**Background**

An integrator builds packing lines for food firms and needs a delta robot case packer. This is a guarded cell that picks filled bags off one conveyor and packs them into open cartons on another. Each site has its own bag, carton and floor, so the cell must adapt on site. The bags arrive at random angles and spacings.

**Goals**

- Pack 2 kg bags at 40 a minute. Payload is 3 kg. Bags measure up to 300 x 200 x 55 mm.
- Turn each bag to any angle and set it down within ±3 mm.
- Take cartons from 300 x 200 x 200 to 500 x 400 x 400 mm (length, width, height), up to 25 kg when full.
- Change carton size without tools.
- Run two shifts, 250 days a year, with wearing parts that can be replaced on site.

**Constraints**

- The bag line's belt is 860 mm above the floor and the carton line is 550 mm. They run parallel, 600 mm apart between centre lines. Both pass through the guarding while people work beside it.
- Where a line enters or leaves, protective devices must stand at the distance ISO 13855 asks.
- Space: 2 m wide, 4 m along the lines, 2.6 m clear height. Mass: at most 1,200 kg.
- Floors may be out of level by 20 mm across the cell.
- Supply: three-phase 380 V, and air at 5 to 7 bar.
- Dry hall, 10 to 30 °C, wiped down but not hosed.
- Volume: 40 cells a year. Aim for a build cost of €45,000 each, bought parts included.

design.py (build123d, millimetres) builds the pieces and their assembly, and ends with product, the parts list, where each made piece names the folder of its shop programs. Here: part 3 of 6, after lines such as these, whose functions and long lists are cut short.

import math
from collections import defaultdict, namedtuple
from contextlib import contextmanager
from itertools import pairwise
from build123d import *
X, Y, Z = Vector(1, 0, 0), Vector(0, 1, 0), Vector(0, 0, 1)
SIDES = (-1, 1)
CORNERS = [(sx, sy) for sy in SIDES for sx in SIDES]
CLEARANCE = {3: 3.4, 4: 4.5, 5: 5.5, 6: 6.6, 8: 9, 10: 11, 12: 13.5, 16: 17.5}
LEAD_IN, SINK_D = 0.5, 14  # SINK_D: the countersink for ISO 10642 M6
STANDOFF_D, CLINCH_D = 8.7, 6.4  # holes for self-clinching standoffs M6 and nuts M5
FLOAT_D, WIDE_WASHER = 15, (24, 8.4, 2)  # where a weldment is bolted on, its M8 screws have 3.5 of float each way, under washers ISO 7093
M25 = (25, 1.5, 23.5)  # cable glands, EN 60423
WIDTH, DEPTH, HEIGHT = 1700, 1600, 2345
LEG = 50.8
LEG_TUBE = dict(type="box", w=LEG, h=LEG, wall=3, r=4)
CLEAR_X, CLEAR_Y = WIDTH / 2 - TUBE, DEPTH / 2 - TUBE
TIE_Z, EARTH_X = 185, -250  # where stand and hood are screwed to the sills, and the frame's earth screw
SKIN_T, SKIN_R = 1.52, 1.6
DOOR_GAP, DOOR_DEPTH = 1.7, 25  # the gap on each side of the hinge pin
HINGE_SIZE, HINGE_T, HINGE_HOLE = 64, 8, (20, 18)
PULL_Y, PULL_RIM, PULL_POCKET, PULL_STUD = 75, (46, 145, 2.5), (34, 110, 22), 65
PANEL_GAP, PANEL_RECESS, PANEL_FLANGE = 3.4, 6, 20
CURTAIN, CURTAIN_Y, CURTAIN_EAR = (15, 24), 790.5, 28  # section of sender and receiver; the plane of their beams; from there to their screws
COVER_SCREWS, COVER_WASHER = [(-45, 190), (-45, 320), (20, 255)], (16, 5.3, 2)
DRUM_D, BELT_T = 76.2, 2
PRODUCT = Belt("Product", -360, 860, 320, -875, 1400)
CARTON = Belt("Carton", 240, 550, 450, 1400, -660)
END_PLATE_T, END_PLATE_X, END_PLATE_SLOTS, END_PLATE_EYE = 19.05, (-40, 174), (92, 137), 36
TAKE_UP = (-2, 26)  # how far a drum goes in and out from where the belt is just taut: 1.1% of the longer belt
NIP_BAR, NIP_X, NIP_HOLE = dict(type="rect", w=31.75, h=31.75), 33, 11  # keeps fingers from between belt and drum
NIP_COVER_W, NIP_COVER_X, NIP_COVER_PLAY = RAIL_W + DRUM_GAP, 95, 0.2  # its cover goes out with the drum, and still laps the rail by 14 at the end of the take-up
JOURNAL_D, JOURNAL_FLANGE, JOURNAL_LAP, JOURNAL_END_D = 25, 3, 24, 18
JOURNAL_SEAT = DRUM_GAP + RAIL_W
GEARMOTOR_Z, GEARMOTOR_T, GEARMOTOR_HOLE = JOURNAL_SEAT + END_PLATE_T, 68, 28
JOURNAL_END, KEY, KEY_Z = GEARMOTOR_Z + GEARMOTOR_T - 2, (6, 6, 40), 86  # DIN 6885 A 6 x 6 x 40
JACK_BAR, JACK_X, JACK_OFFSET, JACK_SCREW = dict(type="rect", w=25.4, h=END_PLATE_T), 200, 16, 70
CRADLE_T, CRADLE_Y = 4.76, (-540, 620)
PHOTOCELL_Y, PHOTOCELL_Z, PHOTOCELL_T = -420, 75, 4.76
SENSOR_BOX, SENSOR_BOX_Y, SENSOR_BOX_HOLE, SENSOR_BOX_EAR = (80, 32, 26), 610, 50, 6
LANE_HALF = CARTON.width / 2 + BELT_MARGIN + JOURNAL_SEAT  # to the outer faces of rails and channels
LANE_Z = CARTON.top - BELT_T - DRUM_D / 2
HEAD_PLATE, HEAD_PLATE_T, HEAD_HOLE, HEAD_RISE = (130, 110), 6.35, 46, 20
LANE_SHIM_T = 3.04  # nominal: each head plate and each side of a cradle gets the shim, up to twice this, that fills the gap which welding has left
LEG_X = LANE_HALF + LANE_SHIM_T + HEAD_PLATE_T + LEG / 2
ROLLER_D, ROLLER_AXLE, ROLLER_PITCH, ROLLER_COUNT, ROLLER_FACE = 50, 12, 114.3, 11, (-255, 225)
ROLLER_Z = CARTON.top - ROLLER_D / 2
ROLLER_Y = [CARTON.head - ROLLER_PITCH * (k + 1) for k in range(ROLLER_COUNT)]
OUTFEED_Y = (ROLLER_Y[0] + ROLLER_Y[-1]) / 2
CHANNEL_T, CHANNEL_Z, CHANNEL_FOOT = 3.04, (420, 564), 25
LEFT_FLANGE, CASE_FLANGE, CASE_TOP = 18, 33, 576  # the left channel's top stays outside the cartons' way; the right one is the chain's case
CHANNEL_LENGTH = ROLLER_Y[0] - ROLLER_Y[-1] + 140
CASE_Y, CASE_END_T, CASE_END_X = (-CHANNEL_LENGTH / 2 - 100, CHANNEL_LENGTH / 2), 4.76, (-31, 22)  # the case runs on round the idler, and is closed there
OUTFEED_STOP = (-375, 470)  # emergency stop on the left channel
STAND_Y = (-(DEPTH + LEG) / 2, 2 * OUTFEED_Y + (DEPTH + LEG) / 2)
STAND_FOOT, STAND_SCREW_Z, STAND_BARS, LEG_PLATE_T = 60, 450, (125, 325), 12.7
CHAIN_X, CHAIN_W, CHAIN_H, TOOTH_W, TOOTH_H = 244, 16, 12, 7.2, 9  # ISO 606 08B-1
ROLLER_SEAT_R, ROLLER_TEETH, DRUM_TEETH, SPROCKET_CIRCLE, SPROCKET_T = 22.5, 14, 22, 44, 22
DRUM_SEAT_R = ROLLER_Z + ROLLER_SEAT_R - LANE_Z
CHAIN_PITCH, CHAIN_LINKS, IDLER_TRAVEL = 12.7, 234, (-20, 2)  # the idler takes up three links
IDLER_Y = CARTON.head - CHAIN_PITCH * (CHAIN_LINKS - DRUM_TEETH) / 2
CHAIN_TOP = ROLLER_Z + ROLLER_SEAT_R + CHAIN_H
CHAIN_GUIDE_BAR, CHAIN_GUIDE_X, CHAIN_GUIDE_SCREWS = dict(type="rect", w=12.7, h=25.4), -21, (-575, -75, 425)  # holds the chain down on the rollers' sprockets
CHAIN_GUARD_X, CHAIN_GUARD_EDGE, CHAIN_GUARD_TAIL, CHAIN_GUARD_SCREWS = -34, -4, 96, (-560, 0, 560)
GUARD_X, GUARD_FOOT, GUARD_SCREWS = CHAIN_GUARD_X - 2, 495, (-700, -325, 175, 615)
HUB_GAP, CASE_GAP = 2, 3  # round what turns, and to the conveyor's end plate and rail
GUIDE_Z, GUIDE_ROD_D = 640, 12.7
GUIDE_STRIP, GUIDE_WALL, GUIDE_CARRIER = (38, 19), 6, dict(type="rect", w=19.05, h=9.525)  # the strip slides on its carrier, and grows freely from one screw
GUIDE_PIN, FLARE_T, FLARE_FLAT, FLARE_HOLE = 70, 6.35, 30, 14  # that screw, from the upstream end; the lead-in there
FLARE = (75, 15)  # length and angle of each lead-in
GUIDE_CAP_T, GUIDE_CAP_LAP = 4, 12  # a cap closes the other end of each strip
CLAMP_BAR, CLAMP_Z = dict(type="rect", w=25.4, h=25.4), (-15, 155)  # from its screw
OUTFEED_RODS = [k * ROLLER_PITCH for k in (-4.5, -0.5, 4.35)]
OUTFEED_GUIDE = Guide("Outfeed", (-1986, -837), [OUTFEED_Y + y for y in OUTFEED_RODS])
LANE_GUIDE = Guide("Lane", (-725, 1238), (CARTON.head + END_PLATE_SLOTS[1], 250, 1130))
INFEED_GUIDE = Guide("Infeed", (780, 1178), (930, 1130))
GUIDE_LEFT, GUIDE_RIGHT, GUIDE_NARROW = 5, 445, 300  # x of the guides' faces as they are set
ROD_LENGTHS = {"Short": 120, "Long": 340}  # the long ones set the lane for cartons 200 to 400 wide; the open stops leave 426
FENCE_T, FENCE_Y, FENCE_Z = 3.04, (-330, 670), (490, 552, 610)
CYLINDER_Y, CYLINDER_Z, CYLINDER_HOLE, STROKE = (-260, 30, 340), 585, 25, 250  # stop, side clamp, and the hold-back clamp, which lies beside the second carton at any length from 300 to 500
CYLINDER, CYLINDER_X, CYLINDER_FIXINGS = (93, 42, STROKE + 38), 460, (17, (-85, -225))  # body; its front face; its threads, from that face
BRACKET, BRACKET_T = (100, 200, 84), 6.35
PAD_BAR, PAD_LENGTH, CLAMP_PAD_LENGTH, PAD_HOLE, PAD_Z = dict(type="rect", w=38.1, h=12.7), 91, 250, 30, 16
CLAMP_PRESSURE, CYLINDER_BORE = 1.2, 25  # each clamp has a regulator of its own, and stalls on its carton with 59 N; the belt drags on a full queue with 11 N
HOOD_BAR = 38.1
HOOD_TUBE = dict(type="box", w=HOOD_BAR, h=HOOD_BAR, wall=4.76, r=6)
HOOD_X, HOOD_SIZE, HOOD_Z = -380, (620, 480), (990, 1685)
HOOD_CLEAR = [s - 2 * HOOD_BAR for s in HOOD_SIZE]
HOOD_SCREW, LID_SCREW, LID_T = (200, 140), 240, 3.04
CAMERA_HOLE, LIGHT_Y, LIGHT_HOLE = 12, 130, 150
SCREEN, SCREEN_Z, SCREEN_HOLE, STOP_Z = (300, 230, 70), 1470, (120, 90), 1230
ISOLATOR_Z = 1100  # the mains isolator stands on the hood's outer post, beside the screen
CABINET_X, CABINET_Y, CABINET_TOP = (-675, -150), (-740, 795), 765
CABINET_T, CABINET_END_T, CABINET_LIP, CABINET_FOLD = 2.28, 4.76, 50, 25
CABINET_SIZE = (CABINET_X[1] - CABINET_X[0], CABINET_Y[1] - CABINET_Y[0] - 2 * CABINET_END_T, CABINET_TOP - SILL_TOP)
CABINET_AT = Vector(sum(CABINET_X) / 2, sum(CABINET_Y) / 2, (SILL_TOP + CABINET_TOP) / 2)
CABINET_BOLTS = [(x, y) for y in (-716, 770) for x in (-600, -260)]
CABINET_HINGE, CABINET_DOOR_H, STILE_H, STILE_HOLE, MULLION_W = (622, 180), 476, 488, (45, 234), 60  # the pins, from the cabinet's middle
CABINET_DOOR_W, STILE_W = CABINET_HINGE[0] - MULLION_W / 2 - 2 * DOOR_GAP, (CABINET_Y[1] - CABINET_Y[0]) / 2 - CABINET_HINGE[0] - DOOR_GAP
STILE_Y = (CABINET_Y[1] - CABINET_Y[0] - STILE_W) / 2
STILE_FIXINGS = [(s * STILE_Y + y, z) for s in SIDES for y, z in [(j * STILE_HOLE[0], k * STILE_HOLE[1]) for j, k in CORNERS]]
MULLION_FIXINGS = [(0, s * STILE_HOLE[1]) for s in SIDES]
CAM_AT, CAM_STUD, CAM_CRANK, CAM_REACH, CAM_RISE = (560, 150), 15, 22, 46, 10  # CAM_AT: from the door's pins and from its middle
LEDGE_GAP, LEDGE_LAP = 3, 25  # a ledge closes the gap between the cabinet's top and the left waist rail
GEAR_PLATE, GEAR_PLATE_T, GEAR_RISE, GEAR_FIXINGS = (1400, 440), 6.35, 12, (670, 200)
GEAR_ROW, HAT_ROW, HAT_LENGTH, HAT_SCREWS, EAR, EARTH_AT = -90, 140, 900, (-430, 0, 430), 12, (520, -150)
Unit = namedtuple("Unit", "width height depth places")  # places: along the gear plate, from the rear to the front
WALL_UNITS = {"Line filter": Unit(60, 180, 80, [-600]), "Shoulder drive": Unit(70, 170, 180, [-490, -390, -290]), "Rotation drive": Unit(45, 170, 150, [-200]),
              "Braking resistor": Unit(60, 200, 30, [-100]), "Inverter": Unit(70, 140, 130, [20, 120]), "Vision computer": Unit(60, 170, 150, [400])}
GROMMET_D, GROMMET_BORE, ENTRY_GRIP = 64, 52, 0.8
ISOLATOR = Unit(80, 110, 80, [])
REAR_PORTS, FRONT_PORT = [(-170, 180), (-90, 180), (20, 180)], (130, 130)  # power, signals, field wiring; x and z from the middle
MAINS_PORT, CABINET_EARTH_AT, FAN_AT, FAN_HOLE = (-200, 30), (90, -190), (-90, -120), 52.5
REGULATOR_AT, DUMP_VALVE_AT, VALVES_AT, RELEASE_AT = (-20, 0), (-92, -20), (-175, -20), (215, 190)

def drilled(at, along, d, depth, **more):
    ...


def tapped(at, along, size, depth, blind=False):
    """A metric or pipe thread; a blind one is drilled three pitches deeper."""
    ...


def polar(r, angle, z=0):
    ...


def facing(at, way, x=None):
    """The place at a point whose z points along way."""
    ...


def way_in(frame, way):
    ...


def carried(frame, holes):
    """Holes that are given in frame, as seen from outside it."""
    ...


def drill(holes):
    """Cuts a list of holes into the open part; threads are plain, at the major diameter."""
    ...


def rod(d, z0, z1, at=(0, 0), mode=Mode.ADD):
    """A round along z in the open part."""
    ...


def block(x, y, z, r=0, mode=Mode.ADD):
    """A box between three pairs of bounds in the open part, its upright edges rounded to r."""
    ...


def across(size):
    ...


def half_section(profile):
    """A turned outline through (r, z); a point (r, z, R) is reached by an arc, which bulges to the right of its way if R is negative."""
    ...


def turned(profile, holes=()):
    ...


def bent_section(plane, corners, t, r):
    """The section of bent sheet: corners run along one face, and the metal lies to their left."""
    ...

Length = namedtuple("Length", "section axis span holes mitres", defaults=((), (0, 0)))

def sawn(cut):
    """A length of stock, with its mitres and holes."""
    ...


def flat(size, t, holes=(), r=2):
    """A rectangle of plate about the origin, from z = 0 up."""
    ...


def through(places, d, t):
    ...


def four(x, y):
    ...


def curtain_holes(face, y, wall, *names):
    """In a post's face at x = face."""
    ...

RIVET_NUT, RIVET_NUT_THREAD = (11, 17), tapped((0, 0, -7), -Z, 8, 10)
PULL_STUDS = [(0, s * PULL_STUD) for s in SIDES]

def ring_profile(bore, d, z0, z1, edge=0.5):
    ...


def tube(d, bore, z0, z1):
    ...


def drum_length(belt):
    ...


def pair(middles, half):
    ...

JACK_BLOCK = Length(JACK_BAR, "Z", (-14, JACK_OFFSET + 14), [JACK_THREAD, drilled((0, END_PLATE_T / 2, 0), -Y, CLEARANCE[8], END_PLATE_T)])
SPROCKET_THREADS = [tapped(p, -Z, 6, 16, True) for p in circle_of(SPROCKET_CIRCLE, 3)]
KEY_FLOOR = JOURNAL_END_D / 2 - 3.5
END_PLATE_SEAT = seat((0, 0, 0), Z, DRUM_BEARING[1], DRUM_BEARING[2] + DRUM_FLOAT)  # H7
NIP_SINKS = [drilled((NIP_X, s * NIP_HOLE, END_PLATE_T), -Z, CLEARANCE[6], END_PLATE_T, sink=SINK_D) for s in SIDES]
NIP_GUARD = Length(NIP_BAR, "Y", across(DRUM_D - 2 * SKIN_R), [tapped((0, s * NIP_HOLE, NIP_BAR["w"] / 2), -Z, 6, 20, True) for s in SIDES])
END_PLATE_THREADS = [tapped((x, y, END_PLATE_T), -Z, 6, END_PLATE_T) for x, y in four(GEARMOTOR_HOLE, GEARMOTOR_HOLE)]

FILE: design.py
def make_end_plate():
    with BuildPart() as plate:
        with BuildSketch() as plan:
            with Locations((sum(END_PLATE_X) / 2, 0)):
                RectangleRounded(END_PLATE_X[1] - END_PLATE_X[0], DRUM_D, 5)
            with Locations(*[(x + sum(TAKE_UP) / 2, 0) for x in END_PLATE_SLOTS]):
                SlotCenterToCenter(TAKE_UP[1] - TAKE_UP[0], CLEARANCE[8], mode=Mode.SUBTRACT)
            Circle(END_PLATE_EYE / 2, mode=Mode.SUBTRACT)
        extrude(amount=END_PLATE_T)
        drill([END_PLATE_SEAT, *END_PLATE_THREADS, *NIP_SINKS])
    return plate.part


def make_nip_guard():
    return sawn(NIP_GUARD)


def make_nip_cover():
    """Its web lies between the end plate and the nip guard; its two tongues slide over and under the rail."""
    half, start, bend = DRUM_D / 2 + NIP_COVER_PLAY + SKIN_T, NIP_X - NIP_BAR["w"] / 2, SKIN_T + SKIN_R
    with BuildPart() as cover:
        extrude(bent_section(Plane.YZ.offset(start), [(half, -NIP_COVER_W), (half, 0), (-half, 0), (-half, -NIP_COVER_W)], SKIN_T, SKIN_R), NIP_BAR["w"], dir=X)
        for y in (-half, half - SKIN_T):
            block((start, NIP_COVER_X), (y, y + SKIN_T), (-NIP_COVER_W, -bend - 1))
        fillet(cover.edges().filter_by(Axis.Y).group_by(Axis.X)[-1], 4)
        drill([drilled((h.at.X, h.at.Y, 0), -Z, CLEARANCE[6], SKIN_T) for h in NIP_SINKS])
    return cover.part


def make_jack_block():
    return sawn(JACK_BLOCK)


def loop_outline(z, r0, r1, far):
    """What a band encloses round a wheel at the origin and another at far."""
    far = Vector(far)
    way, lean = math.degrees(math.atan2(far.Y, far.X)), math.degrees(math.acos((r0 - r1) / far.length))
    a, b = ([polar(r0, way + s * lean), far + polar(r1, way + s * lean)] for s in SIDES)
    with BuildSketch(Plane.XY.offset(z)) as outline:
        with BuildLine():
            Line(*a)
            ThreePointArc(a[1], far + polar(r1, way), b[1])
            Line(*b)
            ThreePointArc(b[0], polar(-r0, way), a[0])
        make_face()
    return outline.sketch


def band(belt):
    """It lies flat across the drums' crowns"""
    r, far = DRUM_D / 2, (belt.tail - belt.head, 0)
    with BuildPart() as loop:
        extrude(loop_outline(-belt.width / 2, r + BELT_T, r + BELT_T, far), belt.width, dir=Z)
        extrude(loop_outline(-belt.width / 2, r, r, far), belt.width, dir=Z, mode=Mode.SUBTRACT)
    return loop.part


def make_gearmotor():
    """About the drum's axis, from the end plate outward; the motor hangs down."""
    worm = (55, 0, 40)
    with BuildPart() as case:
        block((-42, 80), (-45, 45), (0, GEARMOTOR_T), 10)
        with Locations(facing(worm, -Y)):
            for d, z0, z1 in ((56, 40, 66), (125, 66, 78), (110, 78, 215), (122, 215, 272)):
                rod(d, z0, z1)
        block((25, 85), (-170, -100), (90, 125), 6)  # terminal box
        rod(35.1, 0, GEARMOTOR_T, mode=Mode.SUBTRACT)
        rod(60.5, 21.9, 46.1, mode=Mode.SUBTRACT)
        drill(through(four(GEARMOTOR_HOLE, GEARMOTOR_HOLE), CLEARANCE[6], GEARMOTOR_T))
    return case.part


def make_gearmotor_sleeve():
    with BuildPart() as sleeve:
        rod(35, 0, GEARMOTOR_T)
        rod(60, 22, 46)
        rod(JOURNAL_END_D, 0, GEARMOTOR_T, mode=Mode.SUBTRACT)
        block((0, KEY_FLOOR + KEY[1] + 0.3), across(KEY[0] + 0.02), (0, GEARMOTOR_T), mode=Mode.SUBTRACT)
    return sleeve.part


PRODUCT_Z = PRODUCT.top - BELT_T - DRUM_D / 2


def make_cradle():
    half, floor = drum_length(PRODUCT) / 2 + JOURNAL_SEAT + LANE_SHIM_T + CRADLE_T, CABINET_TOP - PRODUCT_Z
    with BuildPart() as cradle:
        extrude(bent_section(Plane.XZ, [(-half, HEAD_RISE), (-half, floor), (half, floor), (half, HEAD_RISE)], CRADLE_T, 5), HEAD_PLATE[0] / 2, both=True)
        drill([drilled((-half, s * HEAD_HOLE, 0), X, FLOAT_D, 2 * half) for s in SIDES])
    return cradle.part


PHOTOCELL_THREADS = [tapped((s * 26, PHOTOCELL_Z, 0), Z, 5, PHOTOCELL_T) for s in SIDES]


def make_photocell_plate():
    with BuildPart() as plate:
        with BuildSketch() as plan:
            Polygon((-15, -15), (15, -15), (15, PHOTOCELL_Z - 35), (38, PHOTOCELL_Z - 25), (38, PHOTOCELL_Z + 25), (-38, PHOTOCELL_Z + 25), (-38, PHOTOCELL_Z - 25), (-15, PHOTOCELL_Z - 35), align=None)
            fillet(plan.vertices(), 5)
            Circle(CLEARANCE[8] / 2, mode=Mode.SUBTRACT)
        extrude(amount=PHOTOCELL_T)
        drill(PHOTOCELL_THREADS)
    return plate.part


def make_photocell():
    with BuildPart() as cell:
        block(across(68), across(20), (0, 3), 4)
        block(across(36), across(44), (0, 26), 4)
        rod(16, 26, 30)
        drill(through([(h.at.X, 0) for h in PHOTOCELL_THREADS], CLEARANCE[5], 3))
    return cell.part


SENSOR_PORTS = [(x, y) for x in (-27, -9, 9, 27) for y in (8, -8)]


def make_sensor_box():
    w, h, d = SENSOR_BOX
    with BuildPart() as box:
        block(across(2 * SENSOR_BOX_HOLE + 24), across(h), (0, SENSOR_BOX_EAR), 4)
        block(across(w), across(h), (SENSOR_BOX_EAR, d))
        for at in SENSOR_PORTS:
            rod(10, d, d + 8, at)
        drill(through([(s * SENSOR_BOX_HOLE, 0) for s in SIDES], CLEARANCE[8], SENSOR_BOX_EAR))
    return box.part


# ================================================================ Roller outfeed
def tie_holes(section, side):
    """The screw clamps the wall on that side to the sill; its head and washer pass through the other."""
    return [drilled((0, s * section["h"] / 2, TIE_Z), -s * Y, d, section["wall"]) for s, d in ((side, FLOAT_D), (-side, WIDE_WASHER[0] + 1))]


# The channels and guards are drawn from a channel's outer face: x outward, y from the outfeed's middle, z from the floor. The left one is fitted turned by half a turn.
CHANNEL_AXLES = [(y - OUTFEED_Y, ROLLER_Z) for y in ROLLER_Y]
STAND_BOLTS = [(y - OUTFEED_Y, STAND_SCREW_Z) for y in pair(STAND_Y, HEAD_HOLE)]
STOP_THREADS = [tapped((s * 24, 0, 0), Z, 5, 10, True) for s in SIDES]
OUTFEED_STOP_AT = facing((0, -OUTFEED_STOP[0], OUTFEED_STOP[1]), X, Y)
CHAIN_GUIDE_THREADS, GUARD_THREADS = ([tapped((0, y, CHAIN_GUIDE_BAR["w"] / 2), -Z, 5, CHAIN_GUIDE_BAR["w"]) for y in ys] for ys in (CHAIN_GUIDE_SCREWS, GUARD_SCREWS))
CHAIN_GUIDE_AT, GUARD_END = Pos(CHAIN_GUIDE_X, 0, CASE_TOP - CHANNEL_T - CHAIN_GUIDE_BAR["w"] / 2), CASE_Y[1] + CHAIN_GUARD_TAIL
CHAIN_GUIDE = Length(CHAIN_GUIDE_BAR, "Y", (CASE_Y[0] + 5, GUARD_END - 5), CHAIN_GUIDE_THREADS + GUARD_THREADS)
CHAIN_GUARD_NUTS = [drilled((-16, y, CHANNEL_Z[0]), Z, CLINCH_D, CHANNEL_T) for y in CHAIN_GUARD_SCREWS]
STAND_LEG = Length(LEG_TUBE, "Z", (STAND_FOOT, STAND_SCREW_Z + HEAD_RISE - 8), tie_holes(LEG_TUBE, 1))
STAND_BAR = Length(LEG_TUBE, "X", across(2 * LEG_X - LEG))
LEG_PLATE_HOLES = [tapped((0, 0, LEG_PLATE_T), -Z, 12, LEG_PLATE_T)]
AXLE_HALF = LANE_HALF - CHANNEL_T
AXLE_THREADS = [tapped((0, 0, s * AXLE_HALF), -s * Z, 8, 16, True) for s in SIDES]

def channel(side, top, flange, span):
    """The bent section with the holes for rollers, stands and guide clamps, in the open part."""
    low = CHANNEL_Z[0]
    extrude(bent_section(Plane.XZ.offset(-span[0]), [(-CHANNEL_FOOT, low), (0, low), (0, top), (-flange, top)], CHANNEL_T, 4), span[1] - span[0], dir=Y)
    drill([drilled((0, y, z), -X, CLEARANCE[8], CHANNEL_T) for y, z in CHANNEL_AXLES + STAND_BOLTS + [(side * y, LANE_Z) for y in OUTFEED_RODS]])


def make_roller_channel():
    with BuildPart() as right:
        channel(1, CASE_TOP, CASE_FLANGE, CASE_Y)
        with BuildSketch(Plane.YZ):
            with Locations((IDLER_Y - OUTFEED_Y + sum(IDLER_TRAVEL) / 2, LANE_Z)):
                SlotCenterToCenter(IDLER_TRAVEL[1] - IDLER_TRAVEL[0], CLEARANCE[8])
        extrude(amount=-CHANNEL_T, mode=Mode.SUBTRACT)
        drill(CHAIN_GUARD_NUTS + [drilled((CHAIN_GUIDE_X, y, CASE_TOP), -Z, CLEARANCE[5], CHANNEL_T) for y in CHAIN_GUIDE_SCREWS + GUARD_SCREWS])
    return right.part


def make_left_channel():
    with BuildPart() as left:
        channel(-1, CHANNEL_Z[1], LEFT_FLANGE, across(CHANNEL_LENGTH))
        drill([drilled(h.at, -X, CLEARANCE[5], CHANNEL_T) for h in carried(OUTFEED_STOP_AT, STOP_THREADS)])
    return left.part


CASE_END_AT = Vector(sum(CASE_END_X) / 2, CASE_Y[0], (CHANNEL_Z[0] + CASE_TOP) / 2)


def make_chain_case_end():
    """Closes the case behind the idler, and takes the bolt that draws it."""
    hole = (END_PLATE_T / 2 - CASE_END_AT.X, LANE_Z + JACK_OFFSET - CASE_END_AT.Z)
    return flat((CASE_END_X[1] - CASE_END_X[0], CASE_TOP - CHANNEL_Z[0]), CASE_END_T, through([hole], CLEARANCE[8], CASE_END_T))


def make_chain_guide():
    return sawn(CHAIN_GUIDE)


def hub_slots(way, x):
    """Cuts the open part's wall at x round each hub and the drum, and from there out to its upper (way 1) or lower edge."""
    hubs, reach = [*[(y, z, ROLLER_SEAT_R) for y, z in CHANNEL_AXLES], (CARTON.head - OUTFEED_Y, LANE_Z, DRUM_SEAT_R)], DRUM_D
    with BuildSketch(Plane.YZ.offset(x)) as slots:
        for y, z, r in hubs:
            with Locations((y, z + way * reach / 2)):
                SlotCenterToCenter(reach, 2 * (r + HUB_GAP), rotation=90)
    extrude(slots.sketch, SKIN_T, dir=X, mode=Mode.SUBTRACT)


def make_sprocket_guard():
    """Lies on the right channel and reaches down between the hubs; its tail covers the drum's sprocket, outside and behind too."""
    top, skirt, bend, outside = CASE_TOP + SKIN_T, LANE_Z + DRUM_D / 2 + CASE_GAP, SKIN_T + SKIN_R, 2
    inner_leg = [(GUARD_X, top), (GUARD_X, GUARD_FOOT)]
    with BuildPart() as guard:
        extrude(bent_section(Plane.XZ.offset(-CASE_Y[0]), [(-7, top), *inner_leg], SKIN_T, SKIN_R), GUARD_END - bend - CASE_Y[0], dir=Y)
        extrude(bent_section(Plane.XZ.offset(-CASE_Y[1] - 1), [(outside, skirt), (outside, top), *inner_leg], SKIN_T, SKIN_R), CHAIN_GUARD_TAIL - bend - 1, dir=Y)
        extrude(bent_section(Plane.YZ.offset(GUARD_X + bend + 1), [(GUARD_END, skirt), (GUARD_END, top), (CASE_Y[1] + 1, top)], SKIN_T, SKIN_R), outside - GUARD_X - 2 * bend - 1, dir=X)
        hub_slots(-1, GUARD_X)
        drill([drilled((CHAIN_GUIDE_X, y, top), -Z, d, SKIN_T) for ys, d in ((GUARD_SCREWS, CLEARANCE[5]), (CHAIN_GUIDE_SCREWS, 12)) for y in ys])
    return guard.part


def make_chain_guard():
    """Closes the right channel below and behind the chain; its tail reaches under the drum's sprocket."""
    floor = CHANNEL_Z[0] - SKIN_T
    with BuildPart() as guard:
        corners = [(CHAIN_GUARD_X, CHAIN_TOP), (CHAIN_GUARD_X, floor), (CHAIN_GUARD_EDGE, floor)]
        extrude(bent_section(Plane.XZ.offset(-CASE_Y[0]), corners, SKIN_T, 2.5), GUARD_END - CASE_Y[0], dir=Y)
        hub_slots(1, CHAIN_GUARD_X)
        block((CHAIN_GUARD_X, 0), (CARTON.head - OUTFEED_Y, GUARD_END), (LANE_Z, CHAIN_TOP), mode=Mode.SUBTRACT)  # so that its tail passes under the drum
        drill([drilled(h.at, -Z, CLEARANCE[5], SKIN_T) for h in CHAIN_GUARD_NUTS])
    return guard.part


def make_sprocket_skirt():
    """Stands on the chain guard's tail, and closes it outside and behind, up to the end plate and the rail."""
    with BuildPart() as skirt:
        corners = [(CHAIN_GUARD_EDGE, CASE_Y[1] + 1), (CHAIN_GUARD_EDGE, GUARD_END), (CHAIN_GUARD_X + 4.5, GUARD_END)]
        extrude(bent_section(Plane.XY.offset(CHANNEL_Z[0]), corners, SKIN_T, 2.5), LANE_Z - DRUM_D / 2 - CASE_GAP - CHANNEL_Z[0], dir=Z)
    return skirt.part


def make_stand_leg():
    return sawn(STAND_LEG)


def make_stand_bar():
    return sawn(STAND_BAR)


def make_leg_plate():
    return flat((LEG, LEG), LEG_PLATE_T, LEG_PLATE_HOLES, LEG_TUBE["r"])


def sprocket_teeth(z, root, count):
    pitch = 360 / count
    with BuildSketch(Plane.XY.offset(z)) as wheel:
        Polygon(*[polar(r, (k + f) * pitch) for k in range(count) for r, f in ((root + 1, -0.25), (root + TOOTH_H, -0.05), (root + TOOTH_H, 0.05), (root + 1, 0.25))], align=None)
    extrude(wheel.sketch, TOOTH_W / 2, both=True)


def make_roller_shell():
    """Tube, bearing heads and sprocket."""
    z0, z1 = ROLLER_FACE
    with BuildPart() as shell:
        rod(ROLLER_D, z0, z1)
        rod(2 * ROLLER_SEAT_R, z1, CHAIN_X + CHAIN_W / 2 + 1)
        sprocket_teeth(CHAIN_X, ROLLER_SEAT_R, ROLLER_TEETH)
        rod(ROLLER_D - 3, z0 + 12, z1 - 12, mode=Mode.SUBTRACT)
        rod(ROLLER_AXLE + 0.1, -AXLE_HALF, AXLE_HALF, mode=Mode.SUBTRACT)
    return shell.part


def make_roller_axle():
    with BuildPart() as axle:
        rod(ROLLER_AXLE, -AXLE_HALF, AXLE_HALF)
        for z in (ROLLER_FACE[0] + 12.1, ROLLER_FACE[1] - 15.1):
            rod(18, z, z + 3)
        drill(AXLE_THREADS)
    return axle.part


def make_drum_sprocket():
    with BuildPart() as sprocket:
        rod(2 * DRUM_SEAT_R, 0, SPROCKET_T)
        sprocket_teeth(CHAIN_X - drum_length(CARTON) / 2, DRUM_SEAT_R, DRUM_TEETH)
        drill(through([(0, 0)], JOURNAL_D + 0.05, SPROCKET_T) + through([(h.at.X, h.at.Y) for h in SPROCKET_THREADS], CLEARANCE[6], SPROCKET_T))
    return sprocket.part


IDLER_SEAT, IDLER_Z = 17, (CHAIN_X - CHAIN_W / 2, CHAIN_X + CHAIN_W / 2)


def make_idler_stud():
    with BuildPart() as stud:
        for d, z0, z1 in ((24, IDLER_Z[0] - 1.5, IDLER_Z[0] - 0.1), (IDLER_SEAT, IDLER_Z[0] - 0.1, IDLER_Z[1] + 0.1), (28, IDLER_Z[1] + 0.1, AXLE_HALF)):
            rod(d, z0, z1)
        drill(AXLE_THREADS[1:])
    return stud.part


def make_idler_sprocket():
    with BuildPart() as idler:
        rod(2 * DRUM_SEAT_R, *IDLER_Z)
        sprocket_teeth(CHAIN_X, DRUM_SEAT_R, DRUM_TEETH)
        rod(IDLER_SEAT + 0.1, *IDLER_Z, mode=Mode.SUBTRACT)
    return idler.part


def make_chain():
    """Its links as one band, with a groove for the teeth"""
    with BuildPart() as chain:
        for w, h, mode in ((CHAIN_W, CHAIN_H, Mode.ADD), (CHAIN_W, 0, Mode.SUBTRACT), (TOOTH_W + 0.6, TOOTH_H + 0.5, Mode.SUBTRACT)):
            extrude(loop_outline(-w / 2, DRUM_SEAT_R + h, DRUM_SEAT_R + h, (IDLER_Y - CARTON.head, 0)), w, dir=Z, mode=mode)
    return chain.part


# ================================================================ Guides and stops
# A guide is drawn from its face: x outward, y as in the cell. The left ones are fitted upside down.
def strip_section():
    """An extrusion with a T-slot for the carrier; the first size runs up, the second outward."""
    (high, deep), slot, mouth, lip = GUIDE_STRIP, GUIDE_CARRIER["w"] / 2 + 0.3, GUIDE_ROD_D / 2 + 0.3, GUIDE_WALL + GUIDE_CARRIER["h"] + 0.4
    upper = [(high / 2 - 2, 0), (high / 2, 2), (high / 2, deep), (mouth, deep), (mouth, lip), (slot, lip), (slot, GUIDE_WALL)]
    return dict(type="polygon", outline=upper + [(-u, v) for u, v in upper[::-1]], holes=[])


def strip_pin(guide):
    return drilled((0, guide.span[1] - GUIDE_PIN, 0), X, CLEARANCE[6], GUIDE_WALL, sink=SINK_D)


def guide_carrier(guide):
    t, end = GUIDE_CARRIER["h"], guide.span[1]
    holes = [drilled((-t / 2, y, 0), X, CLEARANCE[6], t, sink=SINK_D) for y in guide.rods] + [tapped((-t / 2, y, 0), X, 6, t) for y in (end - GUIDE_PIN, end + FLARE_HOLE)]
    return Length(GUIDE_CARRIER, "Y", (guide.span[0] + GUIDE_CAP_LAP + 8, end + FLARE_FLAT - 4), holes)


OUTFEED_STRIP, LANE_STRIP, INFEED_STRIP = (Length(strip_section(), "Y", g.span, [strip_pin(g)]) for g in (OUTFEED_GUIDE, LANE_GUIDE, INFEED_GUIDE))
OUTFEED_CARRIER, LANE_CARRIER, INFEED_CARRIER = map(guide_carrier, (OUTFEED_GUIDE, LANE_GUIDE, INFEED_GUIDE))
FLARE_SINK = drilled((0, FLARE_HOLE, 0), X, CLEARANCE[6], FLARE_T, sink=SINK_D)
ROD_THREAD = tapped((0, 0, 0), Z, 6, 18, True)
SHORT_GUIDE_ROD, LONG_GUIDE_ROD = (Length(dict(type="round", d=GUIDE_ROD_D), "Z", (0, length), [ROD_THREAD]) for length in ROD_LENGTHS.values())
CLAMP_W, CLAMP_EYE = CLAMP_BAR["w"], GUIDE_Z - LANE_Z
GUIDE_CLAMP = Length(CLAMP_BAR, "Z", CLAMP_Z, [*[drilled((CLAMP_W / 2, 0, z), -X, d, CLAMP_W) for z, d in ((0, CLEARANCE[8]), (CLAMP_EYE, GUIDE_ROD_D + 0.2))], tapped((0, 0, CLAMP_Z[1]), -Z, 8, CLAMP_Z[1] - CLAMP_EYE)])
KNOB_STUD = 25


def make_outfeed_strip():
    return sawn(OUTFEED_STRIP)


def make_lane_strip():
    return sawn(LANE_STRIP)


def make_infeed_strip():
    return sawn(INFEED_STRIP)


def make_outfeed_carrier():
    return sawn(OUTFEED_CARRIER)


def make_lane_carrier():
    return sawn(LANE_CARRIER)


def make_infeed_carrier():
    return sawn(INFEED_CARRIER)


def make_guide_flare():
    """It butts against the strip's end, which keeps it level, and stands a little proud of it."""
    with BuildPart() as flare:
        extrude(bent_section(Plane.XY, [Y * FLARE_FLAT + polar(FLARE[0], 90 - FLARE[1]), (0, FLARE_FLAT), (0, 0)], FLARE_T, 8), GUIDE_STRIP[0] / 2, both=True)
        drill([FLARE_SINK])
    return flare.part


def make_guide_cap():
    high, deep = GUIDE_STRIP
    with BuildPart() as cap:
        block((0.5, deep), across(high), (0, GUIDE_CAP_T), 2)
        block((GUIDE_WALL, GUIDE_WALL + GUIDE_CARRIER["h"] + 0.4), across(GUIDE_CARRIER["w"] + 0.6), (-GUIDE_CAP_LAP, 0), 1)
    return cap.part


def make_short_guide_rod():
    return sawn(SHORT_GUIDE_ROD)


def make_long_guide_rod():
    return sawn(LONG_GUIDE_ROD)


def make_guide_clamp():
    return sawn(GUIDE_CLAMP)


def make_star_knob():
    with BuildPart() as knob:
        rod(40, 10, 22)
        with PolarLocations(23, 6):
            rod(14, 10, 22, mode=Mode.SUBTRACT)
        rod(16, 0, 10)
        rod(8, -KNOB_STUD, 0)
    return knob.part


FENCE_SCREWS = pair(CYLINDER_Y, CYLINDER_HOLE)[::2] + [CYLINDER_Y[-1] + CYLINDER_HOLE]


def make_fence():
    """From the left rail's outer face, y and z as in the cell."""
    low, step, top = FENCE_Z
    face = GUIDE_LEFT - CARTON.x + LANE_HALF
    with BuildPart() as fence:
        extrude(bent_section(Plane.XZ.offset(-FENCE_Y[0]), [(0, low), (0, step), (face, step), (face, top)], FENCE_T, 4), FENCE_Y[1] - FENCE_Y[0], dir=Y)
        knee, foot = Vector(face, FENCE_Y[1] + 25), step + 11
        extrude(bent_section(Plane.XY.offset(foot), [(face, FENCE_Y[1]), knee, knee + polar(FLARE[0], 90 + FLARE[1])], FENCE_T, 4), top - foot, dir=Z)  # lead-in
        drill([drilled((0, y, LANE_Z), -X, CLEARANCE[8], FENCE_T) for y in FENCE_SCREWS])
    return fence.part


# A cylinder is drawn from the front face of its body: z toward the lane, y down.
CYLINDER_THREADS = [tapped((s * CYLINDER_FIXINGS[0], CYLINDER[1] / 2, z), -Y, 6, 12, True) for s in SIDES for z in CYLINDER_FIXINGS[1]]
SLIDE_THREADS = [tapped((s * PAD_HOLE / 2, 0, PAD_Z), -Z, 6, 10) for s in SIDES]
STOP_PAD, CLAMP_PAD = (Length(PAD_BAR, "X", across(length), [drilled((h.at.X, 0, PAD_BAR["h"] / 2), -Z, CLEARANCE[6], PAD_BAR["h"], sink=SINK_D) for h in SLIDE_THREADS])
                       for length in (PAD_LENGTH, CLAMP_PAD_LENGTH))
PISTON_Z, SLIDE_RODS, AIR_PORTS = (10 - CYLINDER[2], 25 - CYLINDER[2]), [(s * 32, 0) for s in SIDES], (-60, 13 - CYLINDER[2])
END_SWITCH, END_SWITCH_Z = (6, 5, 26), [sum(PISTON_Z) / 2 + z for z in (0, STROKE)]


def make_cylinder_bracket():
    """From the right rail's outer face, z as in the cell."""
    (w, reach_out, drop), top = BRACKET, CYLINDER_Z - CYLINDER[1] / 2
    with BuildPart() as bracket:
        extrude(bent_section(Plane.XZ, [(reach_out, top), (0, top), (0, top - drop)], BRACKET_T, 12), w / 2, both=True)
        drill([drilled((0, s * CYLINDER_HOLE, LANE_Z), X, CLEARANCE[8], BRACKET_T) for s in SIDES])
        drill([drilled((CYLINDER_X - CARTON.x - LANE_HALF - h.at.Z, h.at.X, top), -Z, CLEARANCE[6], BRACKET_T) for h in CYLINDER_THREADS])
    return bracket.part


def make_cylinder_body():
    w, h, length = CYLINDER
    with BuildPart() as body:
        block(across(w), across(h), (-length, 0), 3)
        rod(CYLINDER_BORE, PISTON_Z[0], PISTON_Z[1] + STROKE, mode=Mode.SUBTRACT)
        rod(12.1, PISTON_Z[1], 0, mode=Mode.SUBTRACT)
        drill([*[drilled((*at, 0), -Z, 16.1, length) for at in SLIDE_RODS], *CYLINDER_THREADS])
    return body.part


def make_cylinder_slide():
    with BuildPart() as slide:
        block(across(PAD_LENGTH), across(38), (PAD_Z - 10, PAD_Z), 2)
        rod(12, PISTON_Z[1], PAD_Z - 10)
        rod(CYLINDER_BORE - 0.1, *PISTON_Z)
        for at in SLIDE_RODS:
            rod(16, -STROKE - 69, PAD_Z - 10, at)
        drill(SLIDE_THREADS)
    return slide.part


def make_cylinder_switch():
    w, h, length = END_SWITCH
    with BuildPart() as switch:
        block(across(w), (-h, 0), across(length), 1)
    return switch.part


def make_stop_pad():
    return sawn(STOP_PAD)


def make_clamp_pad():
    return sawn(CLAMP_PAD)


# ================================================================ Camera hood
HOOD_WALL = HOOD_TUBE["wall"]
HOOD_POST = Length(HOOD_TUBE, "Z", (STAND_FOOT, HOOD_Z[1]), tie_holes(HOOD_TUBE, -1))
CURTAIN_POST = HOOD_POST._replace(holes=HOOD_POST.holes + curtain_holes(HOOD_BAR / 2, CURTAIN_Y + CURTAIN_EAR - (DEPTH + HOOD_BAR) / 2, HOOD_WALL, "Lane curtain"))
ISOLATOR_POST = HOOD_POST._replace(holes=[tapped((-HOOD_BAR / 2, 0, ISOLATOR_Z + s * (ISOLATOR.height / 2 + EAR)), X, 5, HOOD_WALL) for s in SIDES])
HOOD_PANEL_THREADS = [[tapped((s * x, HOOD_BAR / 2, 0), -Y, 5, HOOD_WALL) for s in SIDES] for x in HOOD_SCREW]
LID_THREADS = [tapped((s * LID_SCREW, 0, HOOD_BAR / 2), -Z, 5, HOOD_WALL) for s in SIDES]
HOOD_END_RAIL = Length(HOOD_TUBE, "X", across(HOOD_CLEAR[0]), HOOD_PANEL_THREADS[0] + LID_THREADS)
HOOD_SIDE_RAIL = Length(HOOD_TUBE, "X", across(HOOD_CLEAR[1]), HOOD_PANEL_THREADS[1])
HOOD_PANEL_H, HOOD_MIDDLE = HOOD_Z[1] - HOOD_Z[0] - 4, sum(HOOD_Z) / 2
HOOD_RAIL_RISE = (HOOD_Z[1] - HOOD_Z[0] - HOOD_BAR) / 2
SCREEN_THREADS = [tapped((x, y, 0), Z, 5, 10, True) for x, y in four(*SCREEN_HOLE)]
CAMERA_THREADS = [tapped((s * CAMERA_HOLE, 0, 0), Z, 5, 10, True) for s in SIDES]
LIGHT_THREADS = [tapped((s * LIGHT_HOLE, 0, 0), Z, 5, 10, True) for s in SIDES]
LID_PORT = (-150, 0)


def make_hood_post():
    return sawn(HOOD_POST)


def make_curtain_post():
    return sawn(CURTAIN_POST)


def make_isolator_post():
    return sawn(ISOLATOR_POST)


def make_hood_end_rail():
    return sawn(HOOD_END_RAIL)


def make_hood_side_rail():
    return sawn(HOOD_SIDE_RAIL)


def hood_panel(k, more=()):
    return flat((HOOD_CLEAR[k] - 6, HOOD_PANEL_H), SKIN_T, through([*four(HOOD_SCREW[k], HOOD_RAIL_RISE), *more], CLEARANCE[5], SKIN_T))


def make_hood_end_panel():
    return hood_panel(0)


def make_hood_side_panel():
    return hood_panel(1)


def make_hood_screen_panel():
    return hood_panel(1, [(h.at.X, h.at.Y + z - HOOD_MIDDLE) for holes, z in ((SCREEN_THREADS, SCREEN_Z), (STOP_THREADS, STOP_Z)) for h in holes])


def make_hood_lid():
    with BuildPart() as lid:
        with BuildSketch():
            RectangleRounded(*HOOD_SIZE, HOOD_TUBE["r"])
            with Locations(*four(LID_SCREW, (HOOD_SIZE[1] - HOOD_BAR) / 2), *four(LIGHT_HOLE, LIGHT_Y)):
                Circle(CLEARANCE[5] / 2, mode=Mode.SUBTRACT)
            with Locations(*[(s * CAMERA_HOLE, 0) for s in SIDES]):  # the camera is set along the belt
                SlotCenterToCenter(40, CLEARANCE[5], rotation=90, mode=Mode.SUBTRACT)
            with Locations(LID_PORT):
                Circle(GROMMET_D / 2, mode=Mode.SUBTRACT)
        extrude(amount=LID_T)
    return lid.part


def make_camera():
    with BuildPart() as camera:
        block(across(44), across(44), (0, 60), 4)
        rod(26, 60, 68)
        rod(36, 68, 110)
        rod(28, 106, 110, mode=Mode.SUBTRACT)
        drill(CAMERA_THREADS)
    return camera.part


def make_bar_light():
    with BuildPart() as light:
        block(across(2 * LIGHT_HOLE + 40), across(34), (0, 24), 3)
        drill(LIGHT_THREADS)
    return light.part


def make_touch_screen():
    w, h, d = SCREEN
    with BuildPart() as screen:
        block(across(w), across(h), (0, d), 12)
        block(across(w - 56), across(h - 46), (d - 2, d), 2, Mode.SUBTRACT)
        drill(SCREEN_THREADS)
    return screen.part


STOP_BOX = (72, 72, 60)


def make_stop_box():
    with BuildPart() as box:
        block(across(STOP_BOX[0]), across(STOP_BOX[1]), (0, STOP_BOX[2]), 8)
        drill(STOP_THREADS)
    return box.part


def make_stop_button():
    return turned([(0, 0), (14, 0), (14, 16), (20, 16), (20, 24), (14, 30, -6), (0, 30)])


# ================================================================ Cabinet
# About the cabinet's middle; its left side is open under the doors and stiles.
REGULATOR, DUMP_VALVE, VALVES = Unit(50, 70, 60, []), Unit(36, 70, 55, []), Unit(100, 60, 45, [])


def ear_threads(unit, x, y, t):
    return [tapped((x, y + s * (unit.height / 2 + EAR), t), -Z, 5, t) for s in SIDES]


def side_threads(half, x, y, t):
    return [tapped((x + s * half, y, t), -Z, 5, t) for s in SIDES]


GEAR_THREADS = {name: [h for x in u.places for h in ear_threads(u, x, GEAR_ROW, GEAR_PLATE_T)] for name, u in WALL_UNITS.items()}
HAT_THREADS = [tapped((x, HAT_ROW, GEAR_PLATE_T), -Z, 5, GEAR_PLATE_T) for x in HAT_SCREWS]
EARTH_THREAD = tapped((*EARTH_AT, GEAR_PLATE_T), -Z, 5, GEAR_PLATE_T)
GEAR_PLATE_THREADS = [*[h for holes in GEAR_THREADS.values() for h in holes], *HAT_THREADS, EARTH_THREAD]
REGULATOR_EAR = REGULATOR.width / 2 + EAR
FRONT_THREADS = side_threads(REGULATOR_EAR, *REGULATOR_AT, CABINET_END_T) + ear_threads(DUMP_VALVE, *DUMP_VALVE_AT, CABINET_END_T) + ear_threads(VALVES, *VALVES_AT, CABINET_END_T)
CABINET_EARTH = tapped((*CABINET_EARTH_AT, CABINET_END_T), -Z, 5, CABINET_END_T)
GLAND_THREAD = tapped((*MAINS_PORT, CABINET_END_T), -Z, M25, CABINET_END_T)
FAN_THREADS = [tapped((FAN_AT[0] + x, FAN_AT[1] + y, CABINET_END_T), -Z, 5, CABINET_END_T) for x, y in four(FAN_HOLE, FAN_HOLE)]


def make_cabinet_shell():
    w, length, h = (s / 2 for s in CABINET_SIZE)
    with BuildPart() as shell:
        extrude(bent_section(Plane.XZ, [(-w, CABINET_LIP - h), (-w, -h), (w, -h), (w, h - CABINET_FOLD)], CABINET_T, 2.5), length, both=True)
        drill([*[drilled((-w, y, z), X, CLINCH_D, CABINET_T) for y, z in STILE_FIXINGS + MULLION_FIXINGS if z < 0], *[drilled((w, y, z), -X, STANDOFF_D, CABINET_T) for y, z in four(*GEAR_FIXINGS)],
               *[drilled((x - CABINET_AT.X, y - CABINET_AT.Y, -h), Z, FLOAT_D, CABINET_T) for x, y in CABINET_BOLTS]])
    return shell.part


def make_cabinet_top():
    w, length, h = (s / 2 for s in CABINET_SIZE)
    with BuildPart() as top:
        extrude(bent_section(Plane.XZ, [(w, h - CABINET_FOLD), (w, h), (-w, h), (-w, h - CABINET_LIP)], CABINET_T, 2.5), length, both=True)
        drill([drilled((-w, y, z), X, CLINCH_D, CABINET_T) for y, z in STILE_FIXINGS + MULLION_FIXINGS if z > 0])
    return top.part


def cabinet_end(holes):
    return flat(CABINET_SIZE[::2], CABINET_END_T, holes, CABINET_T + 2.5)


def make_cabinet_front():
    return cabinet_end(FRONT_THREADS + through([FRONT_PORT], GROMMET_D, CABINET_END_T) + through([RELEASE_AT], 12.3, CABINET_END_T))


def make_cabinet_rear():
    return cabinet_end([*FAN_THREADS, GLAND_THREAD, CABINET_EARTH] + through(REAR_PORTS, GROMMET_D, CABINET_END_T) + through([FAN_AT], 112, CABINET_END_T))


def make_cabinet_ledge():
    edge = LEDGE_GAP - CLEAR_X - CABINET_X[0]
    with BuildPart() as ledge:
        extrude(bent_section(Plane.XZ, [(LEDGE_LAP, SKIN_T), (edge, SKIN_T), (edge, -PANEL_FLANGE)], SKIN_T, SKIN_R), CLEAR_Y - LEDGE_GAP, both=True)
    return ledge.part


# A cabinet door and its stile are drawn from the hinge pins and the cabinet's middle, the door toward -x, z outward. The rear ones are fitted upside down.
CABINET_HINGE_HOLES = [(HINGE_HOLE[0], s * CABINET_HINGE[1] + k * HINGE_HOLE[1]) for s, k in CORNERS]
CAM_PLACES, CAM_STUDS = [(-CAM_AT[0], s * CAM_AT[1]) for s in SIDES], [(0, s * CAM_STUD) for s in SIDES]


def make_cabinet_door():
    with BuildPart() as door:
        with BuildSketch():
            with Locations((-DOOR_GAP - CABINET_DOOR_W / 2, 0)):
                RectangleRounded(CABINET_DOOR_W, CABINET_DOOR_H, 2)
                with GridLocations(110, 14, 2, 8):  # the cooling air leaves here
                    SlotOverall(95, 5, mode=Mode.SUBTRACT)
            with Locations(*[(-x, y) for x, y in CABINET_HINGE_HOLES]):
                Circle(CLEARANCE[6] / 2, mode=Mode.SUBTRACT)
            with Locations((-CAM_AT[0], 0)):
                RectangleRounded(PULL_POCKET[0] + 1, PULL_POCKET[1] + 1, 4, mode=Mode.SUBTRACT)
                with Locations(*PULL_STUDS):
                    Circle(CLEARANCE[4] / 2, mode=Mode.SUBTRACT)
            with Locations(*CAM_PLACES):
                Circle(6, mode=Mode.SUBTRACT)
                with Locations(*CAM_STUDS):
                    Circle(2, mode=Mode.SUBTRACT)
        extrude(amount=CABINET_T)
    return door.part


def make_cabinet_stile():
    middle = STILE_Y - CABINET_HINGE[0]
    with BuildPart() as stile:
        block((DOOR_GAP, DOOR_GAP + STILE_W), across(STILE_H), (0, CABINET_T), 2)
        drill(through([(middle + x, y) for x, y in four(*STILE_HOLE)], CLEARANCE[5], CABINET_T) + through(CABINET_HINGE_HOLES, CLINCH_D, CABINET_T))
    return stile.part


def make_cabinet_mullion():
    return flat((MULLION_W, STILE_H), CABINET_T, through(MULLION_FIXINGS, CLEARANCE[5], CABINET_T))


def make_latch_housing():
    """From the door's inner face."""
    with BuildPart() as housing:
        with BuildSketch():
            SlotCenterToCenter(2 * CAM_STUD, 11, rotation=90)
        extrude(amount=3)
        rod(17, 0, CAM_RISE)
        drill(through(CAM_STUDS, CLEARANCE[4], 3) + through([(0, 0)], 10.1, CAM_RISE))
    return housing.part


def make_latch_cam():
    """Its square takes the key; its tongue is cranked, and turns behind the mullion."""
    t, lip, top = 3, 0.1, CAM_RISE + 0.1
    with BuildPart() as cam:
        block(across(7), across(7), (-CABINET_T - 6, 0))
        rod(10, -CABINET_T, top + t)
        for x, z in (((-8, CAM_CRANK + t), (top, top + t)), ((CAM_CRANK, CAM_CRANK + t), (lip, top)), ((CAM_CRANK, CAM_REACH), (lip, lip + t))):
            block(x, across(16), z)
    return cam.part


def make_gear_plate():
    return flat(GEAR_PLATE, GEAR_PLATE_T, GEAR_PLATE_THREADS + through(four(*GEAR_FIXINGS), CLEARANCE[6], GEAR_PLATE_T), 5)


def unit_case(unit, z0):
    """A case with a row of terminals at each end of its front."""
    w, h, d = unit[:3]
    block(across(w), across(h), (z0, d - 10))
    block(across(w), across(0.6 * h), (d - 10, d))


def make_wall_unit(unit):
    w, h, d = unit[:3]
    with BuildPart() as case:
        block(across(w), across(h + 2 * EAR + 16), (0, 3), 3)
        unit_case(unit, 3)
        if d > 120:  # heat sink
            for x in range(8, 32, 6):
                block((w / 2 - x, w / 2 - x + 3), across(h), (6, 50), mode=Mode.SUBTRACT)
        drill(through([(0, s * (h / 2 + EAR)) for s in SIDES], CLEARANCE[5], 3))
    return case.part


GLANDS_AT, GLAND_H = [Vector(s * 22, -ISOLATOR.height / 2, ISOLATOR.depth / 2) for s in SIDES], 30


def make_isolator():
    with BuildPart() as isolator:
        add(make_wall_unit(ISOLATOR))
        rod(56, ISOLATOR.depth, ISOLATOR.depth + 8)
        block(across(12), across(56), (ISOLATOR.depth + 8, ISOLATOR.depth + 30), 5)  # handle
        with Locations(*[facing(at, -Y) for at in GLANDS_AT]):
            rod(30, 0, GLAND_H)  # glands M25
    return isolator.part


def make_cable_gland():
    with BuildPart() as gland:
        rod(M25[0], -8, 0)
        with BuildSketch():
            RegularPolygon(15, 6, major_radius=False)
        extrude(amount=6)
        rod(28, 6, GLAND_H)
        rod(MAINS_D + 0.2, -8, GLAND_H, mode=Mode.SUBTRACT)
    return gland.part


MAINS_D, CEE_D, CEE_GRIP, CEE_SHROUD = 14, 72, 125, (63.4, 46)  # IEC 60309, 32 A, five poles
CEE_PINS, CEE_PIN_D, CEE_EARTH_D = 30.3, 6, 8


def make_mains_plug():
    with BuildPart() as plug:
        Cone(MAINS_D, CEE_D / 2, 35, align=(Align.CENTER, Align.CENTER, Align.MIN))  # cord grip
        rod(CEE_D, 35, CEE_GRIP)
        rod(CEE_SHROUD[0], CEE_GRIP, CEE_GRIP + CEE_SHROUD[1])
        with BuildSketch(Plane.XY.offset(CEE_GRIP)):
            Circle(CEE_SHROUD[0] / 2 - 3)
            with PolarLocations(CEE_PINS / 2, 5):
                Circle(CEE_PIN_D / 2, mode=Mode.SUBTRACT)
            with Locations((CEE_PINS / 2, 0)):
                Circle(CEE_EARTH_D / 2, mode=Mode.SUBTRACT)
        extrude(amount=CEE_SHROUD[1], mode=Mode.SUBTRACT)
    return plug.part


HAT_W, HAT_H, HAT_HOOK, HAT_CATCH = 35, 7.5, 2, 0.9  # EN 60715


def make_top_hat_rail():
    with BuildPart() as hat:
        block(across(HAT_LENGTH), across(27), (0, HAT_H))
        block(across(HAT_LENGTH), across(HAT_W), (HAT_H - 1, HAT_H))
        block(across(HAT_LENGTH), across(25), (1, HAT_H), mode=Mode.SUBTRACT)
        drill(through([(x, 0) for x in HAT_SCREWS], CLEARANCE[5], 1))
    return hat.part


def make_rail_unit(unit):
    """Its foot has a fixed hook for the rail's upper lip, and a spring catch with a ramp for the lower."""
    edge, lip = HAT_W / 2 + 0.1, HAT_H - 1.1
    with BuildPart() as case:
        unit_case(unit, 3)
        with BuildSketch(Plane.YZ):
            Polygon((edge - HAT_HOOK, 3), (edge - HAT_HOOK, lip), (edge, lip), (edge, HAT_H), (2 - edge, HAT_H), (2 - edge, 20), (-edge, 20), (-edge, lip), (HAT_CATCH - edge, lip), (HAT_CATCH - edge, lip - 1), (-edge, 3), align=None)
            with Locations((-edge - 3, 11.5)):
                Rectangle(3, 17)
        extrude(amount=unit.width, both=True, mode=Mode.SUBTRACT)
    return case.part


def make_earth_lug():
    with BuildPart() as lug:
        block((-5, 20), across(10), (0, 1), 4)
        block((10, 20), across(6), (1, 5))
        drill(through([(0, 0)], 5.3, 1))
    return lug.part

def make_fan():
    with BuildPart() as fan:
        block(across(120), across(120), (0, 3), 6)
        rod(120, 3, 38)
        rod(112, 0, 35, mode=Mode.SUBTRACT)
        for y in range(-40, 41, 10):
            block(across(2 * math.sqrt(52 ** 2 - (abs(y) + 3) ** 2)), (y - 3, y + 3), (35, 38), mode=Mode.SUBTRACT)
        rod(44, 6, 36)
        drill(through(four(FAN_HOLE, FAN_HOLE), CLEARANCE[5], 3))
    return fan.part


def make_cable_entry(entry):
    with BuildPart() as plate:
        add(make_grommet(GROMMET_D + ENTRY_GRIP, 0, CABINET_END_T))
        with GridLocations(entry.pitch, entry.pitch, entry.side, entry.side):
            rod(entry.d + 0.2, -2, CABINET_END_T + 3, mode=Mode.SUBTRACT)
    return plate.part


def make_grommet(hole, bore, t):
    r = hole / 2
    return turned([(bore / 2, -2), (r + 1.5, -2), (r + 1.5, 0), (r, 0), (r, t), (r + 4, t), (r + 4, t + 3), (bore / 2, t + 3)])


REGULATOR_AXIS = (0, 0, REGULATOR.depth / 2 + 3)


def make_filter_regulator():
    w, h, d = REGULATOR[:3]
    with BuildPart() as regulator:
        block(across(2 * REGULATOR_EAR + 16), across(24), (0, 3), 3)
        block(across(w), across(h), (3, d + 3), 4)
        rod(40, d + 3, d + 18)  # gauge
        with Locations(facing(REGULATOR_AXIS, -Y)):
            rod(44, h / 2, h / 2 + 85)  # bowl
            rod(14, h / 2 + 85, h / 2 + 100)
            rod(10.1, -h / 2, 16 - h / 2, mode=Mode.SUBTRACT)
            rod(18.1, 15.9 - h / 2, 20.1 - h / 2, mode=Mode.SUBTRACT)
        drill(through([(s * REGULATOR_EAR, 0) for s in SIDES], CLEARANCE[5], 3))
    return regulator.part


def make_clamp_regulator():
    return turned([(0, 0), (13, 0), (13, 12), (10, 12), (10, 26), (8, 28), (0, 28)])


def make_regulator_knob():
    return turned([(0, -20), (9, -20), (9, -16), (5, -16), (5, 0), (24, 0), (24, 22), (21, 26), (21, 56), (17, 60), (0, 60)])


# ================================================================ Standard parts
def make_screw(standard, size, length):
    """The head bears on z = 0, the shank points down."""
    r = size / 2
    with BuildPart() as screw:
        revolve(half_section([(0, -length), (r - 0.5, -length), (r, 0.5 - length), (r, 0), (0, 0)]), Axis.Z)
        if standard == "ISO4017":
            with BuildSketch():
                RegularPolygon(SPANNER[size] / 2, 6, major_radius=False)
            extrude(amount=0.66 * size)
        else:
            head, key = HEADS[standard][size]
            top = {"ISO4762": size, "ISO7380": 0.55 * size, "ISO10642": 0}[standard]
            rim = {"ISO4762": [(head / 2, 0), (head / 2, 0.9 * top), (head / 2 - 0.1 * top, top)], "ISO7380": [(head / 2, 0), (head / 2, 0.15 * top), (0.7 * key, top, -0.6 * head)], "ISO10642": [(r, r - head / 2), (head / 2, 0)]}[standard]
            revolve(half_section([(0, rim[0][1]), *rim, (0, top)]), Axis.Z)
            with BuildSketch(Plane.XY.offset(top)):
                RegularPolygon(key / 2, 6, major_radius=False)
            extrude(amount=-0.45 * size, mode=Mode.SUBTRACT)
    return screw.part


SPANNER = {4: 7, 5: 8, 8: 13, 12: 18, 20: 30}
HEADS = {"ISO4762": {3: (5.5, 2.5), 4: (7, 3), 5: (8.5, 4), 6: (10, 5), 8: (13, 6), 10: (16, 8), 16: (24, 14)}, "ISO7380": {3: (5.7, 2), 4: (7.6, 2.5), 5: (9.5, 3), 8: (14, 5)}, "ISO10642": {6: (13.44, 4)}}
HEAD_SINK = (HEADS["ISO10642"][6][0] - SINK_D) / 2  # how far a countersunk head lies under the face


def make_nut(size, height):
    flats = SPANNER[size] / 2
    with BuildPart() as nut:
        with BuildSketch():
            RegularPolygon(flats, 6, major_radius=False)
        extrude(amount=height)
        edge = 0.12 * flats
        revolve(half_section([(size / 2, 0), (flats - 0.1, 0), (1.2 * flats, edge), (1.2 * flats, height - edge), (flats - 0.1, height), (size / 2, height)]), Axis.Z, mode=Mode.INTERSECT)
    return nut.part


def make_lock_nut():
    with BuildPart() as nut:
        add(make_nut(5, 4.7))
        revolve(half_section([(2.5, 4.7), (3.75, 4.7), (3.2, 6.2), (2.5, 6.2)]), Axis.Z)
    return nut.part


WASHERS = {"Washer M5": (10, 5.3, 1), "Washer M8": (16, 8.4, 1.6), "Wide washer": WIDE_WASHER, "Wedge washer": (25.4, 17, 3.4), "Rubber washer": COVER_WASHER, "Pane washer": (12, 4.3, 1), "Shaft washer": (28, CLEARANCE[6], 3)}  # outside, bore, thickness


def make_washer(name):
    d, bore, t = WASHERS[name]
    return tube(d, bore, 0, t)


def make_rivet_nut():
    """Its upset bead behind the wall is left off"""
    return turned([(4, -RIVET_NUT[1]), (RIVET_NUT[0] / 2, -RIVET_NUT[1]), (RIVET_NUT[0] / 2, 0), (4.5, 0), (4.5, RIVET_NUT_THREAD.at.Z), (4, RIVET_NUT_THREAD.at.Z)])


def make_pin(d, length):
    return turned(ring_profile(0, d, 0, length, 0.3))


def make_clinch_nut():
    return turned([(2.5, -0.9), (CLINCH_D / 2, -0.9), (CLINCH_D / 2, 0), (4.35, 0), (4.35, 2), (2.5, 2)])


def make_inner_ring(bearing):
    return tube(bearing[3], bearing[0], 0, bearing[2])


def make_outer_ring(bearing):
    return turned(ring_profile(bearing[3] + 0.1, bearing[1], 0, bearing[2], 0.3))


# ================================================================ Places, bodies, joins and the order of assembly
PLACES, BODIES, JOINS, STEPS = defaultdict(list), defaultdict(list, frame=[]), [], [[]]
JOINTS, LOOPS, COUPLES, DRIVES, STOPS, SPRINGS, CABLES, FASTENERS = [], [], [], [], [], [], [], {}
SCREW_NAMES = {"ISO4762": "Cap screw", "ISO7380": "Button screw", "ISO10642": "Countersunk screw", "ISO4017": "Hex bolt"}


def place(piece, at, body="frame"):
    PLACES[piece].append(at)
    BODIES[body].append(name := f"{piece}-{len(PLACES[piece])}")
    return name


def step(names, way, travel=40, **how):
    STEPS[-1].append({"put": names, "from": Vector(way).normalized(), "travel": travel, **how} if way else {"put": names, **how})
    return names


def join(kind, name, *others):
    JOINS.extend([name, other, kind] for other in others)


def fit(piece, at, way=None, travel=40, body="frame", **joins):
    """Puts one copy in place, from way or else along its own z, and joins it: weld=[copies]."""
    name, = step([place(piece, at, body)], way or way_in(at, Z), travel)
    for kind, others in joins.items():
        join(kind, name, *others)
    return name


def fit_all(piece, places, way=None, travel=40, body="frame"):
    """Copies that come from the same way go in at one step."""
    names, ways = [place(piece, at, body) for at in places], defaultdict(list)
    for name, at in zip(names, places):
        ways[tuple(round(v, 6) for v in way or way_in(at, Z))].append(name)
    for direction, together in ways.items():
        step(together, direction, travel)
    return names


def screw(standard, size, length, frame, holes, grip, body="frame", travel=0, onward=()):
    """A screw for each of the holes of the piece at frame; it clamps the thickness grip. onward: the moves that bring it there."""
    piece = f"{SCREW_NAMES[standard]} M{size}x{length}"
    FASTENERS[piece] = f"{standard} M{size}x{length}"
    into_holes(piece, frame, holes, grip, body, travel or length + 5, onward)


def into_holes(piece, frame, holes, grip, body="frame", travel=10, onward=()):
    names = fit_all(piece, [frame * facing(h.at - h.along * grip, -h.along) for h in holes], None, travel, body)
    if onward:
        last = STEPS[-1].pop()
        step(names, None, path=[last["from"] * last["travel"], *onward])


def floating_screws(length, frame, holes, grip, **way):
    """M8 screws with wide washers, in the oversize holes of a weldment."""
    into_holes("Wide washer", frame, holes, grip, **{"travel": length + 5, **way})
    screw("ISO4762", 8, length, frame, holes, grip + WIDE_WASHER[2], **way)


def from_behind(holes):
    return [h._replace(at=h.at + h.along * h.depth, along=-h.along) for h in holes]
